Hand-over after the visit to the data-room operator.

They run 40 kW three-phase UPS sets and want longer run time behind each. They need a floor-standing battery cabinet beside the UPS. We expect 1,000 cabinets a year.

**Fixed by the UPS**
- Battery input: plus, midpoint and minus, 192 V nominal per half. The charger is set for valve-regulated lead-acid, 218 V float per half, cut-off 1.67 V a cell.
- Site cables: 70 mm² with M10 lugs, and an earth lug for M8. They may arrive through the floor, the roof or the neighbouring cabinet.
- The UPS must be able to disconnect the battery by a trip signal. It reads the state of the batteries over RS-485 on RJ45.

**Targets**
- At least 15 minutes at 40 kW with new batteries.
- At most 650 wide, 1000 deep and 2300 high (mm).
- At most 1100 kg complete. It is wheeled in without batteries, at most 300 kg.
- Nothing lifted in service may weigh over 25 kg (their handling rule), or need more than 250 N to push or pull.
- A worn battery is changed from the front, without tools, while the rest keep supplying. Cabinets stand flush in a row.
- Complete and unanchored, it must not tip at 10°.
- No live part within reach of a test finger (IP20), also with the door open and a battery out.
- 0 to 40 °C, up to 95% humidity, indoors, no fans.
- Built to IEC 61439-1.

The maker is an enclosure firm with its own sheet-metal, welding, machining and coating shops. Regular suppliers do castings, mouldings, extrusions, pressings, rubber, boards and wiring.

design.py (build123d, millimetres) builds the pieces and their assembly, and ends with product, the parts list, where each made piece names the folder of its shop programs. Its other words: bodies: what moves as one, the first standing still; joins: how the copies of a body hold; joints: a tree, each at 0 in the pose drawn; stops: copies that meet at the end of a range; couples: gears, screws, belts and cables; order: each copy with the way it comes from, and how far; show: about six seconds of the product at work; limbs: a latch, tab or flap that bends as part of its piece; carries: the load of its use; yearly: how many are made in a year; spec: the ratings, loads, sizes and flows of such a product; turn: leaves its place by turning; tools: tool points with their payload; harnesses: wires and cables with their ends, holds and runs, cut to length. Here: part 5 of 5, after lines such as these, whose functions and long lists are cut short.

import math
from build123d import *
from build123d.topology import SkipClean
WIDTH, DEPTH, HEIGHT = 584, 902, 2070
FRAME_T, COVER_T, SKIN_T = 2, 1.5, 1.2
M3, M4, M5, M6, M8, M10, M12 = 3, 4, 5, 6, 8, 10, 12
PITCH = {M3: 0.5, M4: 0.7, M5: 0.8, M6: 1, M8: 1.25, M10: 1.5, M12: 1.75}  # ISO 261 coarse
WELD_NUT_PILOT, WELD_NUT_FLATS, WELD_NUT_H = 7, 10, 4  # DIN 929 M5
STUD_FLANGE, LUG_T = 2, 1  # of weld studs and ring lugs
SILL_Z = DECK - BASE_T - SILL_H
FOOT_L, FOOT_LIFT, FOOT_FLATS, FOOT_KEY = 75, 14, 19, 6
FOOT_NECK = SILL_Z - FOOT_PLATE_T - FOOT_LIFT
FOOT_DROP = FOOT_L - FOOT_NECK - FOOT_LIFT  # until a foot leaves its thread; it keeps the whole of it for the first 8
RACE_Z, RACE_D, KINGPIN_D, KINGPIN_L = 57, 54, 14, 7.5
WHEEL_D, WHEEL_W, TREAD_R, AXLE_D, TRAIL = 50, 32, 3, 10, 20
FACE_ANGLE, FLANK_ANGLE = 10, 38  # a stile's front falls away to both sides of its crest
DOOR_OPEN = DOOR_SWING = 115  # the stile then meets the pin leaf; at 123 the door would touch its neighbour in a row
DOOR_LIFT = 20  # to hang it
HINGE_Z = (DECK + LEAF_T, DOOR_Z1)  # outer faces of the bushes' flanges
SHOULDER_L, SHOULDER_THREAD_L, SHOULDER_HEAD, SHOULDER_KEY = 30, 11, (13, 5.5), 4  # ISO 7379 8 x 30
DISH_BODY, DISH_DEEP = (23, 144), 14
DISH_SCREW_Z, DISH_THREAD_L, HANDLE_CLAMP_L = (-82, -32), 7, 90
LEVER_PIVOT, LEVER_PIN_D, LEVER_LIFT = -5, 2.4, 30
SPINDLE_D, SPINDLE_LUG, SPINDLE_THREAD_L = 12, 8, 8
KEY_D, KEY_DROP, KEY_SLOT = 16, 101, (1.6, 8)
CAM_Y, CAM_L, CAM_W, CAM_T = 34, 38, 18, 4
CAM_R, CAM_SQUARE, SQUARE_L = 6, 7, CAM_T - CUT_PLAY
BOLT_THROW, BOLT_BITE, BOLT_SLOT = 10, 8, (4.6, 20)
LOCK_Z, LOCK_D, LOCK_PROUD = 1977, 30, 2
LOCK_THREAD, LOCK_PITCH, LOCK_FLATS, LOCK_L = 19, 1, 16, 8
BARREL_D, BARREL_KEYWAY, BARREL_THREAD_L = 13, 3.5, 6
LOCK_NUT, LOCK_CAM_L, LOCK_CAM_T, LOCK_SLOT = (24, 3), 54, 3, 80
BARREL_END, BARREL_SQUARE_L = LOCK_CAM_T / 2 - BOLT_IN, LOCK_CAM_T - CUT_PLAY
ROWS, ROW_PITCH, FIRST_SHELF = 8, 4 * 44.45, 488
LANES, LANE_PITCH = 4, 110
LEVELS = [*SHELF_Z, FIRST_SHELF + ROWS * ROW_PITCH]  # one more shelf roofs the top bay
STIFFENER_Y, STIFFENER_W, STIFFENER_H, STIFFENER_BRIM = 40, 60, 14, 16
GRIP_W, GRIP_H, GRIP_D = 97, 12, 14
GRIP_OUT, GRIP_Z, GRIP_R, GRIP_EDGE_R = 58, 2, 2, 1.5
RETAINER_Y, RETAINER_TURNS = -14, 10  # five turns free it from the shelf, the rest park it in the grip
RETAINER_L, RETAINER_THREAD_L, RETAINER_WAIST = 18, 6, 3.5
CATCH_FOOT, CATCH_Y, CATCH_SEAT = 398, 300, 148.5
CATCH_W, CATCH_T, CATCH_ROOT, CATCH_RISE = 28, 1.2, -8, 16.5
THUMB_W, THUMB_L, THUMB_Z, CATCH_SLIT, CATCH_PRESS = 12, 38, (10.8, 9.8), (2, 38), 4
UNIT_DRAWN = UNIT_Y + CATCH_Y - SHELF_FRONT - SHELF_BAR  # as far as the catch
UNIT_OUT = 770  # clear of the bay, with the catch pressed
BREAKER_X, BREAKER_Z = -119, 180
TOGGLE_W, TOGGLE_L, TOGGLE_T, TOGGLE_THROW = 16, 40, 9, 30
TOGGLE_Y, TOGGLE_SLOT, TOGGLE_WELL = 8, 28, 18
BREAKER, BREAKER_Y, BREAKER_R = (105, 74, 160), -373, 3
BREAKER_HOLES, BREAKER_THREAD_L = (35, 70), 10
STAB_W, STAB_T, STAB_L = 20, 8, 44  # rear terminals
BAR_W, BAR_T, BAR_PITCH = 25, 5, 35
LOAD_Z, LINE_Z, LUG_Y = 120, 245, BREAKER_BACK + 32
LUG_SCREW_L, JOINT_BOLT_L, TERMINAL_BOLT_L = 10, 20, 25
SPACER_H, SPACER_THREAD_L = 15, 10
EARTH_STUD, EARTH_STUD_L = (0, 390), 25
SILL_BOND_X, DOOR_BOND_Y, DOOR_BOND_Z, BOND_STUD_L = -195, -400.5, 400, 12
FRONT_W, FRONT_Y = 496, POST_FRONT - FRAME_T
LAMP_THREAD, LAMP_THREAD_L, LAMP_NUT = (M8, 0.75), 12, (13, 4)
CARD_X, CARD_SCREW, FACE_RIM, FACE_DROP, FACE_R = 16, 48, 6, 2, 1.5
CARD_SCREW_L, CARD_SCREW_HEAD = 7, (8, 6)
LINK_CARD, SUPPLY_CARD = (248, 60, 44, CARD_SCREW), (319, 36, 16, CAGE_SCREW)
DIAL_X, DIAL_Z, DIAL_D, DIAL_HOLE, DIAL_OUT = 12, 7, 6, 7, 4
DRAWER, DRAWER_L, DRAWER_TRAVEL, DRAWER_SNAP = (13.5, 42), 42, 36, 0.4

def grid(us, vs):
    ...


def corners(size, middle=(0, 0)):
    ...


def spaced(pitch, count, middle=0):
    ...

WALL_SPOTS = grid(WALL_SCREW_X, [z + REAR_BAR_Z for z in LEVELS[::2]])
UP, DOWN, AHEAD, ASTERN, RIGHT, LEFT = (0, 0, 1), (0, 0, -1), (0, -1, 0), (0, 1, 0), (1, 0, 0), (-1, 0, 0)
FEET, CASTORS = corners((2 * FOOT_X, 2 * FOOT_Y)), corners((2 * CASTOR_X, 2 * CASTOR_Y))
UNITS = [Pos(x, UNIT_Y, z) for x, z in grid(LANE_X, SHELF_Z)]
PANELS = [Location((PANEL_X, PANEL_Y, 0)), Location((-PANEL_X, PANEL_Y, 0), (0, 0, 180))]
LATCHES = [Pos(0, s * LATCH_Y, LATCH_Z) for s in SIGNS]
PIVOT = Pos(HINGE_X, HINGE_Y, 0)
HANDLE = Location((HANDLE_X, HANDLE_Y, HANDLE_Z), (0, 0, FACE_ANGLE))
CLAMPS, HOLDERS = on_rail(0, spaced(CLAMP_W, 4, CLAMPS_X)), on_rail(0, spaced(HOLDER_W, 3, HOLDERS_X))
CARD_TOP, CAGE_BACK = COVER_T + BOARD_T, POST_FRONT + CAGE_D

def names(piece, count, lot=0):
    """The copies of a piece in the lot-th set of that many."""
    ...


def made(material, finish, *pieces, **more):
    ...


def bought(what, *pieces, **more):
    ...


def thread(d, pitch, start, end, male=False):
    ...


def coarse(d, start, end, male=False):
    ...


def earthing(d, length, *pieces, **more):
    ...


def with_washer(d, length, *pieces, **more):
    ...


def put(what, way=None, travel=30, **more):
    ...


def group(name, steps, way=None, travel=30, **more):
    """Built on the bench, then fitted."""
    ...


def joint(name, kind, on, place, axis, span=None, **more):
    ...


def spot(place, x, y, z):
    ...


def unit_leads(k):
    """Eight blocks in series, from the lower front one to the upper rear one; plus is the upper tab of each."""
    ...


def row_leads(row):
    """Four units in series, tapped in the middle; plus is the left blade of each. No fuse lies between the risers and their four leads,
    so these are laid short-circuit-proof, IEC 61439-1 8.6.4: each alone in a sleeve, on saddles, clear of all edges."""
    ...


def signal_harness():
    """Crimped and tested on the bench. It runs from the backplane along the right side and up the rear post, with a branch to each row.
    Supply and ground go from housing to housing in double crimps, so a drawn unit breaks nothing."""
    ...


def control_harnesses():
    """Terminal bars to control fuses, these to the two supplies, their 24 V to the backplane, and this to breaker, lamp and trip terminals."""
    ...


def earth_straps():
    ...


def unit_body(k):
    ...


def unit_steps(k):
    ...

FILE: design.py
def unit_joins(k):
    """Joins of a unit and of its bay's socket; double-sided tape makes the blocks one pack."""
    n, blocks = k + 1, names("Battery block", 8, k)
    return [*([name, f"Sense board-{n}", "solder"] for name in names("Fuse clip", 2, k) + names("Unit contact", 2, k)),
            *([name, f"Unit fuse-{n}", "clamp"] for name in names("Fuse clip", 2, k)), [f"Unit label-{n}", f"Unit tray-{n}", "glue"],
            *([a, b, "glue"] for a, b in (*zip(blocks[::2], blocks[1::2]), *zip(blocks[::2], blocks[2::2]), *grid([f"Block pad-{n}"], blocks[1::2]))),
            *([name, f"Bay socket-{n}", "stake"] for name in names("Bay blade", 2, k)), [f"Signal socket-{n}", f"Bay socket-{n}", "snap"],
            [f"Bay socket-{n}", "Connector wall-1", "snap"]]


def retainers(turns, *bays):
    """The retaining screws of these bays, backed out by so many turns."""
    return {f"retainer {n}.turn": 360 * turns for n in bays}


def shelf_steps(k):
    over_bar = [(0, 0, STIFFENER_H + FRAME_T), (0, -800, 0)]
    return [*group(f"shelf {k + 1}", [put(f"Shelf-{k + 1}"), put(f"Shelf stiffener-{k + 1}", DOWN)], path=over_bar), put(names("Shelf screw", 2, k), LEFT, 60)]


def terminal_steps(k):
    """A terminal bar, with its bolts run in loosely, is threaded through the shield."""
    steps = [put(f"Terminal bar-{k + 1}"), put(names("Terminal bolt", 6)[k::3], ASTERN), put(names("Terminal nut", 6)[k::3], AHEAD)]
    return group(f"terminal {k + 1}", steps, path=[(0, 0, 1), (0, 750, 0)])


def card_steps(k, front, board, parts=()):
    return group(f"card {k + 1}", [put(board), *parts, put(front, AHEAD), put(names("Board screw", 2, k), UP)], AHEAD, 180)


def panel_steps(k):
    n, out, inside = k + 1, (RIGHT, LEFT)[k], (LEFT, RIGHT)[k]
    return group(f"side {n}", [
        put(f"Side panel-{n}"), put(f"Bonding stud-{n + 2}", UP), put(names("Panel peg", 2, k), UP), put(f"Bonding nut-{n + 2}", UP),
        put(names("Port blank", 2, k), out), *(put([cup, bolt], inside) for cup, bolt in zip(names("Latch cup", 2, k), names("Latch bolt", 2, k))),
        put([f"Lock body-{n}", f"Lock barrel-{n}"], out), *(put(f"{piece}-{n}", inside) for piece in ("Lock nut", "Lock cam", "Lock cam washer", "Lock cam screw")),
    ], path=[(0, 0, 10), (60 * out[0], 0, 0)])


BAYS = range(ROWS * LANES)
PAINT, BLACK, ZINC, DARK = "#2f3136 paint", "#26272b plastic", "zinc steel", "blackened steel"
POSTS = ["Latch post-1", "Hinge post-1", "Right rear post-1", "Left rear post-1"]
STILES = ["Hinge stile-1", "Latch stile-1"]
CARD_SOCKETS = [*names("Card socket", 3), "Supply socket-1"]
RAIL_ROWS = ([*names("Trip terminal", 4), *names("Fuse holder", 3), *names("Rail stop", 2)], [*names("Control supply", 2), "Earth terminal-1", "Rail stop-3"])
SWING_HANDLE = "lockable swing handle 152 x 28, die-cast zinc"
CASTOR = "low swivel castor, wheel 50 x 32, 350 kg"
MCCB = "moulded-case circuit breaker 3-pole 160 A 500 V DC 20 kA, rear terminals, 24 V shunt trip, auxiliary contact"
SINE, COSINE = math.sin(math.radians(FACE_ANGLE)), math.cos(math.radians(FACE_ANGLE))

SPINDLE_IN, SPINDLE_OUT = (-SINE, COSINE, 0), (SINE, -COSINE, 0)
UNLATCHED = {"key": 90, "lever": LEVER_LIFT, "handle": 90}
OPEN = {**UNLATCHED, "door": DOOR_OPEN}

# Supplies:
#   strings: 8 x (4 units of 96 V), +-192 V DC, 16 A each; blocks - 25 A fuse - contacts - blades - AWG10 links - risers
#   output: risers - feeders - breaker - terminal bars, 125 A; the cables to the UPS are laid on site
#   control: terminal bars - sleeved taps of 6 mm2 - 2 A fuses - an isolated supply on each half, 24 V 0.4 A - supply card; trip coil, and the lamp through the auxiliary contact
#   logic: 5 V 1 A from the supply card, its ground earthed; link and monitor cards and, through the signal sockets, the sense boards and their thermistors
#   earth: stud on the base - welded frame - straps to door and side panels; serrated screws in masked threads to shelves, wall, covers, roof and cage
# A unit is changed in service while the other strings hold the bus, so its contacts part under the few volts that its own string drops
product = {
    "name": "UPS extended run battery cabinet",
    "yearly": 1000,
    "pieces": {
        **made("mild steel S235", PAINT, "Base", "Base channel", "Foot plate", "Shelf bar", "Rear bar", "Hinge pin leaf", "Hinge socket leaf", "Hinge arm"),
        **made("structural steel S355", PAINT, "Shelf"),
        **made("steel DC01", PAINT, "Hinge post", "Latch post", "Left rear post", "Right rear post", "Side brace", "Cross brace", "Cable beam",
               "Shelf stiffener", "Roof", "Roof fascia", "Roof gland plate", "Side panel", "Rear cover", "Hinge stile", "Latch stile", "Door rail", "Door mesh",
               "Control panel", "Access cover", "Header panel", "Monitor front", "Link front", "Supply front"),
        **made("galvanised steel DX51D", ZINC, "Connector wall", "Breaker bracket", "Deck gland plate", "Left cage cheek", "Right cage cheek", "Handle clamp", "Rail plate"),
        **made("steel DC01", ZINC, "Keeper"),
        **made("structural steel S355", ZINC, "Door cam", "Lock cam"),
        **made("copper ETP", "tin", "Bay blade", set=True),
        **made("copper ETP", "#b5481f plastic", "Riser bar", "Feeder bar", "Terminal bar"),  # epoxy between their tinned joints
        **made("phosphor bronze", "tin", "Unit contact", flexible=True),
        **made("stainless spring steel 301", "stainless steel", "Safety catch"),
        **made("GPO-3 laminate", "#9c2a22 plastic", "Riser support", "Deck support", "Feeder support"),
        **made("PC V0", "clear", "Terminal guard", "Terminal shield", "Riser guard", "Breaker guard"),
        **made("PC-ABS V0", BLACK, "Unit tray", "Unit lid"),
        **made("PA6-GF30 V0", "#e4e4e2 plastic", "Unit grip"),
        **made("PA6 V0", BLACK, "Unit plug", "Bay socket"),
        **made("PP V0", "#2f3136 plastic", "Port blank"),
        **made("acrylic", "#122417 plastic", "Badge"),
        **made("PET", "#e4e4e2 plastic", "Unit label"),
        **made("foam", "dark grey foam", "Block pad"),
        **made("FR4", "green", "Sense board", "Monitor board", "Link board", "Supply board", "Backplane"),
        **bought("VRLA AGM battery block 12 V 9 Ah, 151 x 65 x 94, tabs 6.35", "Battery block", finish="#55585c plastic", material="ABS", grams=2650),
        **bought("cartridge fuse 10x38 25 A 600 V DC", "Unit fuse", finish="white ceramic", material="steatite", grams=8),
        **bought("PCB fuse clip 10.3 mm 32 A", "Fuse clip", finish="tin", material="phosphor bronze", grams=1.6, flexible=True),
        **bought("card-edge crimp housing 2 x 5, pitch 2.54, with latch", "Signal socket", finish=BLACK, material="PA6 V0", grams=3),
        **bought("push-in cable tie saddle, 2-way, for holes of 4.8", "Lead saddle", finish="#e4e4e2 plastic", material="PA6 V0", grams=1),
        **bought("push-in cable tie saddle, 3-way, for holes of 4.8", "Tap saddle", finish="#e4e4e2 plastic", material="PA6 V0", grams=1.5),
        **bought("captive knurled thumb screw M5 x 18, waisted shank to DIN 7964", "Retaining screw", finish=DARK, material="bolt steel 23MnB4", grams=7,
                 threads=[coarse(M5, (0, 0, RETAINER_THREAD_L - RETAINER_L), (0, 0, -RETAINER_L), True)]),
        **bought("card-edge socket 2 x 15, pitch 2.54, for boards", "Card socket", finish=BLACK, material="PBT-GF30", grams=7),
        **bought("card-edge socket 2 x 15, pitch 2.54, for boards, with a key in way 7", "Supply socket", finish=BLACK, material="PBT-GF30", grams=7),
        **bought(MCCB, "Breaker", finish="#b9bcc0 plastic", material="BMC", grams=2100, threads=[
            *(coarse(M8, (x, LUG_Y - BREAKER_Y, z - BREAKER_Z), (x, LUG_Y - BREAKER_Y, z - BREAKER_Z - STAB_T))
              for x, z in grid(spaced(BAR_PITCH, 3), (LOAD_Z, LINE_Z))),
            *(coarse(M5, (x, BREAKER[1], z), (x, BREAKER[1] - BREAKER_THREAD_L, z)) for x, z in corners(BREAKER_HOLES))]),
        **bought(MCCB, "Breaker toggle", finish="#6d7076 plastic", material="PA6-GF30", grams=12),
        **bought("stacked RJ45 jack 2 x 1, screened", "Data jack", finish=BLACK, material="PBT-GF30", grams=9),
        **bought("rotary code switch 10 x 10, 16 steps", "Address switch", "Address dial", finish="#6d7076 plastic", material="PBT-GF30", grams=0.6),
        **bought("LED panel lamp 8 mm 24 V 0.3 W, with leads", "Status lamp", finish="chrome", material="brass C360", grams=5,
                 threads=[thread(*LAMP_THREAD, (0, 0, 0), (0, 0, -LAMP_THREAD_L), True)]),
        **bought("ISO4035 M8x0.75", "Lamp nut"),
        **bought("slotted DIN rail 35 x 7.5, 100 long", "DIN rail", finish=ZINC, material="steel DC01", grams=33),
        **bought("drawer fuse holder 10x38 for DIN rail, 32 A 1000 V DC", "Fuse holder", finish="#d8d9d6 plastic", material="PA6-GF30 V0", grams=48),
        **bought("drawer fuse holder 10x38 for DIN rail, 32 A 1000 V DC", "Fuse drawer", finish="#6d7076 plastic", material="PA6-GF30 V0", grams=10),
        **bought("cartridge fuse 10x38 2 A 600 V DC", "Control fuse", finish="white ceramic", material="steatite", grams=8),
        **bought("feed-through terminal block 4 mm2 for DIN rail", "Trip terminal", finish="#9a9da1 plastic", material="PA6 V0", grams=9),
        **bought("earth terminal block 4 mm2 with a screwed foot for DIN rail", "Earth terminal", finish="#9ab52c plastic", material="PA6 V0", grams=20),
        **bought("DIN rail power supply 24 V 15 W, input 120 to 370 V DC, reinforced insulation", "Control supply", finish="#3a3c40 plastic", material="PC V0", grams=78),
        **bought("end clamp for DIN rail", "Rail stop", finish="#6d7076 plastic", material="PA6", grams=8),
        **bought(CASTOR, "Castor plate", "Castor fork", finish=ZINC, material="mild steel S235", grams=210),
        **bought(CASTOR, "Castor wheel", finish=BLACK, material="PA6", grams=75),
        **bought("levelling foot M12 x 75, pad 36", "Levelling foot", finish=DARK, material="mild steel S235", grams=170,
                 threads=[coarse(M12, (0, 0, FOOT_NECK), (0, 0, FOOT_L), True)]),
        **bought("weld nut DIN 929 M5", "Roof plate nut", "Access nut", finish=PAINT, material="mild steel S235", grams=2,
                 threads=[coarse(M5, (0, 0, 0), (0, 0, WELD_NUT_H))]),
        **bought("flanged weld stud M8 x 25", "Earth stud", finish=ZINC, material="mild steel S235", grams=12,
                 threads=[coarse(M8, (0, 0, STUD_FLANGE), (0, 0, EARTH_STUD_L), True)]),
        **bought("flanged weld stud M6 x 12", "Bonding stud", finish=ZINC, material="mild steel S235", grams=4,
                 threads=[coarse(M6, (0, 0, STUD_FLANGE), (0, 0, BOND_STUD_L), True)]),
        **bought("flanged plain bush 8 x 10 x 5.5", "Hinge bush", finish="#6d7076 plastic", material="acetal (POM)", grams=0.4),
        **bought("shoulder screw ISO 7379, 8 x 30, thread M6", "Hinge screw", finish=DARK, material="alloy steel 42CrMo4", grams=19,
                 threads=[coarse(M6, (0, 0, 0), (0, 0, -SHOULDER_THREAD_L), True)]),
        **bought("ISO2338 8x16", "Hinge pin"),
        **bought(SWING_HANDLE, "Handle dish", finish="#202124 paint", material="zinc", grams=140,
                 threads=[coarse(M4, (0, DISH_DEEP, z), (0, DISH_DEEP - DISH_THREAD_L, z)) for z in DISH_SCREW_Z]),
        **bought(SWING_HANDLE, "Handle lever", finish="#202124 paint", material="zinc", grams=110),
        **bought(SWING_HANDLE, "Handle spindle", finish="#202124 paint", material="zinc", grams=40,
                 threads=[coarse(M4, (0, CAM_Y + SQUARE_L, 0), (0, CAM_Y - SPINDLE_THREAD_L, 0))]),
        **bought(SWING_HANDLE, "Key barrel", finish="chrome", material="zinc", grams=14),
        **bought("snap-in flush slide latch 48 mm, sprung", "Latch cup", "Latch bolt", finish="#17181a plastic", material="PC-ABS", grams=12),
        **bought("cam lock 19 mm, short body", "Lock body", finish=DARK, material="zinc", grams=14,
                 threads=[thread(LOCK_THREAD, LOCK_PITCH, (0, 0, 0), (-LOCK_L, 0, 0), True)]),
        **bought("cam lock 19 mm, short body", "Lock barrel", finish=DARK, material="zinc", grams=9,
                 threads=[coarse(M4, (BARREL_END - BARREL_SQUARE_L, 0, 0), (BARREL_END + BARREL_THREAD_L, 0, 0))]),
        **bought("thin nut M19 x 1", "Lock nut", finish=ZINC, material="mild steel S235", grams=5,
                 threads=[thread(LOCK_THREAD, LOCK_PITCH, (0, 0, 0), (0, 0, LOCK_NUT[1]))]),
        **bought("self-clinching pilot pin 5 x 8", "Panel peg", finish=ZINC, material="mild steel S235", grams=1.2),
        **bought("snap bushing for a hole of 22", "Cable bush", finish=BLACK, material="PA6", grams=1.4),
        **bought("self-adhesive rubber buffer, 10 across, 6 high when free", "Door buffer", finish="black rubber", material="rubber PU", grams=0.5),
        **bought("ISO7045 M5x8", "Deck plate screw", "Bracket screw", "Guard screw", "Keeper screw", "Rail screw"),
        **earthing(M5, 8, "Wall screw", "Rail plate screw", "Panel screw", "Access screw", "Header screw", finish=ZINC, grams=2.3),
        **earthing(M5, 8, "Rear screw", "Roof plate screw", "Roof screw", finish=DARK, grams=2.3),
        **earthing(M5, 6, "Shelf screw", finish=ZINC, grams=2.1),
        **earthing(M3, 6, "Left cage screw", finish=ZINC, grams=0.6),
        **earthing(M3, 6, "Right cage screw", finish=DARK, grams=0.6),
        **with_washer(M5, LUG_SCREW_L, "Tap screw", "Control tap screw", grams=3.5),
        **with_washer(M8, JOINT_BOLT_L, "Joint bolt", grams=15),
        **with_washer(M10, TERMINAL_BOLT_L, "Terminal bolt", grams=30),
        **bought("hexagon spacer M6 x 15, male-female, glass-filled polyamide", "Guard spacer", finish=BLACK, material="PA6-GF30 V0", grams=1.7,
                 threads=[coarse(M6, (0, 0, 0), (0, 0, -SPACER_THREAD_L), True), coarse(M6, (0, 0, SPACER_H), (0, 0, SPACER_H - SPACER_THREAD_L))]),
        **bought("insulating hexagon screw M6 x 20, glass-filled polyamide", "Feeder bolt", "Terminal bar bolt", finish=BLACK, material="PA6-GF30 V0", grams=1.2,
                 threads=[coarse(M6, (0, 0, 0), (0, 0, -20), True)]),
        **bought("ISO7045 M6x10", "Riser guard screw"),
        **bought("ISO7045 M5x10", "Breaker screw"),
        **bought("ISO7045 M4x8", "Handle screw", "Lock cam screw"),
        **bought("ISO7045 M4x10", "Door cam screw"),
        **bought("ISO7045 M3x6", "Backplane screw"),
        **bought("ISO7045 M3x4", "Board screw"),
        **bought("TAPPING 3.5x13", "Case screw", "Grip screw"),
        **bought("TAPPING 2.9x9.5", "Catch screw"),
        **bought("ISO4017 M6x10", "Castor bolt"),
        **bought("ISO4017 M6x16", "Riser support bolt", "Deck support bolt", "Feeder support bolt"),
        **bought("ISO4017 M6x20", "Riser bolt"),
        **bought("ISO4032 M6", "Bonding nut"),
        **bought("ISO4032 M8", "Joint nut", "Earth nut"),
        **bought("ISO4032 M10", "Terminal nut"),
        **bought("conical washer DIN 6796 M8", "Earth washer", finish=ZINC, material="spring steel", grams=3),
        **bought("large washer ISO 7093 M4", "Door cam washer", "Lock cam washer", finish=ZINC, material="mild steel S235", grams=0.8),
        **bought("knurled thumb screw M3 x 7", "Card screw", finish=ZINC, material="mild steel S235", grams=2.6,
                 threads=[coarse(M3, (0, 0, 0), (0, 0, -CARD_SCREW_L), True)]),
    },
    "bodies": {
        "frame": ["Base-1"],
        "door": [*STILES, *names("Door rail", 2), "Door mesh-1", "Badge-1", *names("Hinge socket leaf", 2), *names("Hinge bush", 2), *names("Door buffer", 2),
                 "Handle dish-1", "Handle clamp-1", *names("Handle screw", 2), "Bonding stud-5", "Bonding nut-5"],
        "handle": ["Handle spindle-1", "Door cam-1", "Door cam washer-1", "Door cam screw-1"],
        "lever": ["Handle lever-1"],
        "key": ["Key barrel-1"],
        "breaker": ["Breaker toggle-1"],
        "address": ["Address dial-1"],
        **{f"fuse drawer {n}": [f"Fuse drawer-{n}", f"Control fuse-{n}"] for n in (1, 2, 3)},
        **{f"unit {k + 1}": unit_body(k) for k in BAYS},
        **{f"retainer {k + 1}": [f"Retaining screw-{k + 1}"] for k in BAYS},
        **{f"{body} {n}": [f"{piece}-{n}"] for n in (1, 2, 3, 4)
           for body, piece in (("foot", "Levelling foot"), ("swivel", "Castor fork"), ("wheel", "Castor wheel"), ("side latch", "Latch bolt"))},
        **{f"side lock {n}": [f"{piece}-{n}" for piece in ("Lock barrel", "Lock cam", "Lock cam washer", "Lock cam screw")] for n in (1, 2)},
    },
    "joins": [
        # MIG welds of frame, door and roof
        *([name, "Base-1", "weld"] for name in POSTS + names("Base channel", 2)),
        *([f"Foot plate-{k + 1}", f"Base channel-{k % 2 + 1}", "weld"] for k in range(4)),
        *([f"Side brace-{k + 1}", name, "weld"] for k in range(6) for name in POSTS[k % 2::2]),
        *([f"Cross brace-{n}", name, "weld"] for n, pair in ((1, POSTS[:2]), (2, POSTS[:2]), (3, POSTS[2:])) for name in pair),
        *([bar, name, "weld"] for bar, name in grid(names("Shelf bar", len(LEVELS)), POSTS[:2]) + grid(names("Rear bar", len(LEVELS)), POSTS[2:])),
        *([beam, brace, "weld"] for beam, brace in grid(names("Cable beam", 2), names("Side brace", 2))),
        *([name, upright, "weld"] for name, upright in grid([*names("Door rail", 2), "Door mesh-1"], STILES)),
        *([name, "Door mesh-1", "weld"] for name in names("Door rail", 2)),
        *([name, "Hinge stile-1", "weld"] for name in names("Hinge socket leaf", 2)),
        ["Hinge pin leaf-1", "Base-1", "weld"], ["Hinge arm-1", "Hinge post-1", "weld"],
        ["Roof fascia-1", "Roof-1", "weld"],
        # Spot, projection and stud welds
        *([f"Shelf stiffener-{k + 1}", f"Shelf-{k + 1}", "weld"] for k in range(len(LEVELS))),
        *([stud, on, "weld"] for stud, on in zip(names("Bonding stud", 6), ["Base-1", "Base-1", *names("Side panel", 2), "Hinge stile-1", "Base-1"])),
        ["Earth stud-1", "Base-1", "weld"], ["Access nut-1", "Control panel-1", "weld"],
        *([name, "Roof-1", "weld"] for name in names("Roof plate nut", 4)),
        *([name, f"Side panel-{k + 1}", how] for k in (0, 1) for piece, how in (("Panel peg", "press"), ("Port blank", "snap"), ("Latch cup", "snap"))
          for name in names(piece, 2, k)),
        *([name, "Latch stile-1", "glue"] for name in names("Door buffer", 2)),
        ["Badge-1", "Door rail-2", "glue"], ["Cable bush-1", "Base-1", "snap"],
        ["Hinge pin-1", "Hinge pin leaf-1", "press"], *([f"Hinge bush-{n}", f"Hinge socket leaf-{n}", "press"] for n in (1, 2)),
        *([name, "Connector wall-1", "snap"] for name in names("Lead saddle", 2 * ROWS)), *([name, "Base-1", "snap"] for name in names("Tap saddle", 2)),
        *([name, f"DIN rail-{k + 1}", "snap"] for k, row in enumerate(RAIL_ROWS) for name in row),
        *([fuse, drawer, "snap"] for drawer, fuse in zip(names("Fuse drawer", 3), names("Control fuse", 3))),
        *([name, "Backplane-1", "solder"] for name in CARD_SOCKETS),
        *([name, "Link board-1", "solder"] for name in ("Data jack-1", "Address switch-1")),
        *(join for k in BAYS for join in unit_joins(k)),
    ],
    "joints": [
        joint("door", "hinge", "frame", PIVOT * Pos(0, 0, sum(HINGE_Z) / 2), DOWN, [0, DOOR_SWING], after=UNLATCHED, holds_by="hand"),
        joint("handle", "hinge", "door", HANDLE, SPINDLE_IN, [0, 90], after={"lever": LEVER_LIFT}, holds_by="hand"),
        joint("lever", "hinge", "handle", HANDLE * Pos(0, LEVER_PIVOT, 0), (-COSINE, -SINE, 0), [0, LEVER_LIFT], after={"key": 90}, holds_by="hand"),
        joint("key", "hinge", "lever", HANDLE * Pos(0, 0, -KEY_DROP), SPINDLE_IN, [0, 90]),
        joint("breaker", "hinge", "frame", Pos(BREAKER_X, BREAKER_Y + TOGGLE_Y, BREAKER_Z), RIGHT, [0, TOGGLE_THROW], holds_by=["Breaker-1", "Breaker toggle-1"]),
        joint("address", "hinge", "frame", Pos(CARD_X + DIAL_X, FRONT_Y, LINK_CARD[0] + CARD_TOP + DIAL_Z), ASTERN),
        *(joint(f"fuse drawer {k + 1}", "slide", "frame", holder, AHEAD, [0, DRAWER_TRAVEL], holds_by=[f"Fuse holder-{k + 1}", f"Fuse drawer-{k + 1}"])
          for k, holder in enumerate(HOLDERS)),
        # A unit runs freely as far as UNIT_DRAWN, where its catch meets the shelf bar above; only from there on must the catch be pressed
        *(joint(f"unit {k + 1}", "slide", "frame", UNITS[k], AHEAD, [0, UNIT_OUT], comes_out=True,
                after={**OPEN, **retainers(RETAINER_TURNS, k + 1), f"catch {k + 1}": CATCH_PRESS}) for k in BAYS),
        # The waist of a retaining screw turns and slides in the grip, while its thread leaves the shelf
        *(joint(f"retainer {k + 1}", "turn-slide", f"unit {k + 1}", UNITS[k] * Pos(0, RETAINER_Y, GRIP_H), UP,
                {"slide": [0, RETAINER_TURNS * PITCH[M5]], "turn": [0, 360 * RETAINER_TURNS]}, comes_out=True) for k in BAYS),
        *(joint(f"foot {k + 1}", "screw", "frame", Pos(x, y, SILL_Z), UP, [360 * rise / PITCH[M12] for rise in (-FOOT_DROP, FOOT_LIFT)], pitch=PITCH[M12],
                comes_out=True) for k, (x, y) in enumerate(FEET)),
        *(joint(f"swivel {k + 1}", "hinge", "frame", Pos(x, y, RACE_Z), UP) for k, (x, y) in enumerate(CASTORS)),
        *(joint(f"wheel {k + 1}", "hinge", f"swivel {k + 1}", Pos(x, y + TRAIL, WHEEL_D / 2), RIGHT) for k, (x, y) in enumerate(CASTORS)),
        *(joint(f"side latch {k + 1}", "slide", "frame", panel * latch, DOWN, [0, BOLT_THROW], holds_by=[f"Latch cup-{k + 1}", f"Latch bolt-{k + 1}"])
          for k, (latch, panel) in enumerate(grid(LATCHES, PANELS))),
        *(joint(f"side lock {k + 1}", "hinge", "frame", panel * Pos(0, 0, LOCK_Z), (LEFT, RIGHT)[k], [0, 90], holds_by=[f"Lock body-{k + 1}", f"Lock barrel-{k + 1}"])
          for k, panel in enumerate(PANELS)),
    ],
    # The shelf's collar is the nut of a retaining screw; for the last turns the grip's thread takes over
    "couples": [{"follows": f"retainer {k + 1}.slide", "drive": f"retainer {k + 1}.turn", "ratio": PITCH[M5] / 360,
                 "between": [f"Shelf-{k // LANES + 1}", f"Retaining screw-{k + 1}"]} for k in BAYS],
    "limbs": [{"name": f"catch {k + 1}", "of": f"Safety catch-{k + 1}", "axis": RIGHT, "range": [0, CATCH_PRESS],
               "at": spot(UNITS[k], 0, CATCH_FOOT + CATCH_ROOT, CATCH_SEAT + CATCH_T / 2),
               "box": [(-CATCH_W, CATCH_Y - CATCH_FOOT - THUMB_L - 1, -1), (CATCH_W, CATCH_ROOT, CATCH_RISE + 2 * CATCH_T)]} for k in BAYS],
    "stops": [
        {"joint": "door", "at": 0, "between": ["Door buffer-1", "Latch post-1"]},
        {"joint": "door", "at": DOOR_SWING, "between": ["Hinge stile-1", "Hinge pin leaf-1"]},
        *({"joint": f"unit {k + 1}", "at": 0, "between": [f"Unit tray-{k + 1}", f"Shelf-{k // LANES + 1}"]} for k in BAYS),
    ],
    "harnesses": [signal_harness(), *control_harnesses(), *earth_straps(),
                  *(wire for row in range(ROWS) for wire in row_leads(row)), *(wire for k in BAYS for wire in unit_leads(k))],
    "order": [
        put("Base-1"),
        *(step for k in (0, 1) for step in group(f"channel {k + 1}", [put(f"Base channel-{k + 1}"), put(names("Foot plate", 4)[k::2], DOWN)], DOWN, 80)),
        put(["Earth stud-1", *names("Bonding stud", 2), "Bonding stud-6", "Hinge pin leaf-1"], UP), put(POSTS, UP),
        put(names("Side brace", 6)[1::2], LEFT, 80), put(names("Cable beam", 2), RIGHT, WIDTH), put(names("Side brace", 6)[::2], RIGHT, 80),
        put(["Cross brace-1", *names("Shelf bar", len(LEVELS)), "Hinge arm-1"], AHEAD, 60), put(names("Rear bar", len(LEVELS)), ASTERN, 120),
        put(["Cross brace-2", "Cross brace-3", "Hinge pin-1"], UP, 60),
        *(put([f"Castor {part}-{n}" for part in ("plate", "fork", "wheel")], DOWN, 80) for n in (1, 2, 3, 4)),
        put(names("Castor bolt", 16), DOWN, 80), put(names("Levelling foot", 4), DOWN, 80),
        put([*names("Bonding nut", 2), "Bonding nut-6"], UP), put("Earth washer-1", UP), put("Earth nut-1", UP),
        put(["Deck gland plate-1", "Cable bush-1", *names("Tap saddle", 2)], UP), put(names("Deck plate screw", 4), UP),
        *group("breaker", [put("Breaker bracket-1"), put(["Breaker-1", "Breaker toggle-1"], AHEAD, 60), put(names("Breaker screw", 4), ASTERN, 90)], UP),
        put(names("Bracket screw", 4), UP), put(names("Deck support", 2), UP), put(names("Deck support bolt", 4), DOWN),
        put("Terminal shield-1", UP), put(names("Guard screw", 2, 2), UP), *(step for k in range(3) for step in terminal_steps(k)),
        put(names("Terminal bar bolt", 6), path=[(0, 0, 30), (0, -100, 0), (500, 0, 0)]), put(names("Joint bolt", 3) + names("Control tap screw", 3), UP),
        *group("wall", [
            put("Connector wall-1"), put(names("Bay socket", len(BAYS)), AHEAD, 55), put(names("Bay blade", 2 * len(BAYS)), AHEAD, 55),
            put(names("Riser support", 4) + names("Lead saddle", 2 * ROWS), ASTERN), put(names("Riser support bolt", 8), AHEAD),
        ], ASTERN, 150),
        put(names("Wall screw", len(WALL_SPOTS)), ASTERN, 120),
        put(names("Feeder bar", 3), path=[(0, 0, 6), (0, 100, 0), (0, 0, -16), (130, 0, 0), (0, 700, 0)]), put(names("Joint bolt", 3, 1), UP),
        put("Feeder support-1", ASTERN), put(names("Feeder support bolt", 2), path=[(0, 0, 300), (600, 0, 0)]),
        put(names("Feeder bolt", 3), path=[(0, 0, -40), (600, 0, 0)]),
        *group("rails", [
            put("Rail plate-1"), put(names("DIN rail", 2), AHEAD), put(names("Rail screw", 4), AHEAD), *(put(name, AHEAD) for row in RAIL_ROWS for name in row),
            *(step for n in (1, 2, 3) for step in group(f"drawer {n}", [put(f"Fuse drawer-{n}"), put(f"Control fuse-{n}", RIGHT)], AHEAD, 50)),
        ], path=[(0, 0, -25), (0, -180, 0)]),
        put(names("Rail plate screw", 2), RIGHT, 60),
        put("Breaker guard-1", path=[(0, 60, 0), (-300, 0, 0)]), put(names("Guard screw", 2, 1), UP),
        *(step for k in range(len(LEVELS)) for step in shelf_steps(k)),
        put(names("Riser bar", 3), ASTERN), put(names("Riser bolt", 12) + names("Joint bolt", 6, 1), ASTERN),
        put(names("Joint nut", 6), path=[(0, -20, 0), (150, 0, 0), (0, 120, 0)]),
        put(names("Tap screw", 3 * ROWS) + names("Guard spacer", 8), ASTERN),
        put("Terminal guard-1", ASTERN, 130), put(names("Guard screw", 2), UP),
        *group("controls", [
            put("Control panel-1"), put("Access nut-1", ASTERN), put("Status lamp-1", AHEAD), put("Lamp nut-1", ASTERN),
            put(["Left cage cheek-1", "Right cage cheek-1"], ASTERN), put(names("Left cage screw", 2) + names("Right cage screw", 2), AHEAD),
            *group("backplane", [put("Backplane-1"), put(CARD_SOCKETS, AHEAD)], ASTERN), put(names("Backplane screw", 4), ASTERN),
            *card_steps(0, "Monitor front-1", "Monitor board-1"), *card_steps(1, "Monitor front-2", "Monitor board-2"),
            *card_steps(2, "Link front-1", "Link board-1", [put("Data jack-1", UP), put(["Address switch-1", "Address dial-1"], UP)]),
            *card_steps(3, "Supply front-1", "Supply board-1"), put(names("Card screw", 8), AHEAD),
        ], path=[(0, -5, 0), (0, 0, BOND_STUD_L), (0, -250, 0)]),
        put([f"Signal socket-{k + 1}" for k in BAYS if k % LANES], ASTERN, 100),
        put(names("Signal socket", len(BAYS))[::LANES], path=[(0, 25, 0), (0, 0, 30), (-20, 0, 0), (0, 80, 0)]),
        put("Riser guard-1", ASTERN, 100), put(names("Riser guard screw", 8), ASTERN),
        put(["Access cover-1", "Header panel-1", "Keeper-1"], AHEAD),
        put(names("Panel screw", 7) + names("Access screw", 2) + names("Header screw", 4) + names("Keeper screw", 2), AHEAD),
        *(step for k in BAYS for step in (*unit_steps(k), put(f"Retaining screw-{k + 1}", UP))),
        *panel_steps(0), *panel_steps(1),
        put("Rear cover-1", ASTERN), put(names("Rear screw", 8), ASTERN),
        *group("door", [
            put("Hinge stile-1"), put("Hinge socket leaf-1", DOWN), put("Hinge socket leaf-2", UP), put("Bonding stud-5", RIGHT, 70), put(names("Door rail", 2), RIGHT),
            put("Latch stile-1", RIGHT), put("Door mesh-1", ASTERN, 60), put("Hinge bush-1", DOWN), put("Hinge bush-2", UP),
            put("Bonding nut-5", path=[(20, 0, 0), (0, 30, 0)]), put("Badge-1", AHEAD), put(names("Door buffer", 2), ASTERN),
            put(["Handle dish-1", "Handle spindle-1", "Handle lever-1", "Key barrel-1"], SPINDLE_OUT, 50),
            put("Handle clamp-1", path=[(-20 * SINE, 20 * COSINE, 0), (-22, 0, 0), (0, 50, 0)]), put(names("Handle screw", 2), SPINDLE_IN, 15),
            *(put(f"Door cam{part}-1", SPINDLE_IN, 12) for part in ("", " washer", " screw")),
        ], path=[(0, 0, DOOR_LIFT), (0, -100, 0)]),
        put("Hinge screw-1", path=[(0, 0, -50), (45, 0, 0), (0, 0, 130)]),
        *group("roof", [
            put("Roof-1"), put(names("Roof plate nut", 4), path=[(0, 0, -20), (-20, 0, 0), (0, 0, -40)]), put("Roof fascia-1", AHEAD),
            put("Roof gland plate-1", UP), put(names("Roof plate screw", 4), UP),
        ], UP, 80),
        put(names("Roof screw", 4), UP),
    ],
    "show": [
        {"move": {"key": 90}, "seconds": 0.3},
        {"move": {"lever": LEVER_LIFT}, "seconds": 0.3},
        {"move": {"handle": 90}, "seconds": 0.4},
        {"move": {"door": DOOR_OPEN}, "seconds": 1.3},
        {"move": {"breaker": TOGGLE_THROW, **retainers(RETAINER_TURNS, 3, 18)}, "seconds": 0.6},
        {"move": {"unit 3": UNIT_DRAWN, "unit 18": UNIT_DRAWN}, "seconds": 1.2},
        {"move": {"unit 3": 0, "unit 18": 0}, "seconds": 1},
        {"move": {"breaker": 0, **retainers(0, 3, 18)}, "seconds": 0.5},
        {"move": {"door": 0}, "seconds": 1},
        {"move": {"handle": 0}, "seconds": 0.3},
        {"move": {"lever": 0}, "seconds": 0.2},
        {"move": {"key": 0}, "seconds": 0.2},
    ],
    "carries": [{"on": [shelf], "newtons": 900} for shelf in names("Shelf", ROWS)],
    "spec": {
        "size": [WIDTH, DEPTH, HEIGHT],
        "grams": 985000,
        "volts": 384, "amps": 125, "ka": 5, "watts_lost": 200, "cooling": "AN", "ip": 20,
        "mates": [["Terminal bar-1", "bar end 25"], ["Terminal bar-2", "bar end 25"], ["Terminal bar-3", "bar end 25"], ["Earth stud-1", "stud M8"],
                  ["Unit fuse-1", "fuse 10x38"], ["Fuse clip-1", "holder 10x38"], ["Control fuse-1", "fuse 10x38"],
                  ["DIN rail-1", "DIN rail"], ["Fuse holder-2", "DIN foot"], ["Trip terminal-2", "DIN foot"]],
        "loads": [{"on": "Unit grip-3", "newtons": 200, "way": AHEAD, "at": spot(UNITS[2], 0, GRIP_D / 2 - GRIP_OUT, GRIP_Z + GRIP_H)}],
        "swap": {"pull": AHEAD, "grip": "Unit grip-3", "release": "retainer 3", "live": True, "tools": False},
    },
}
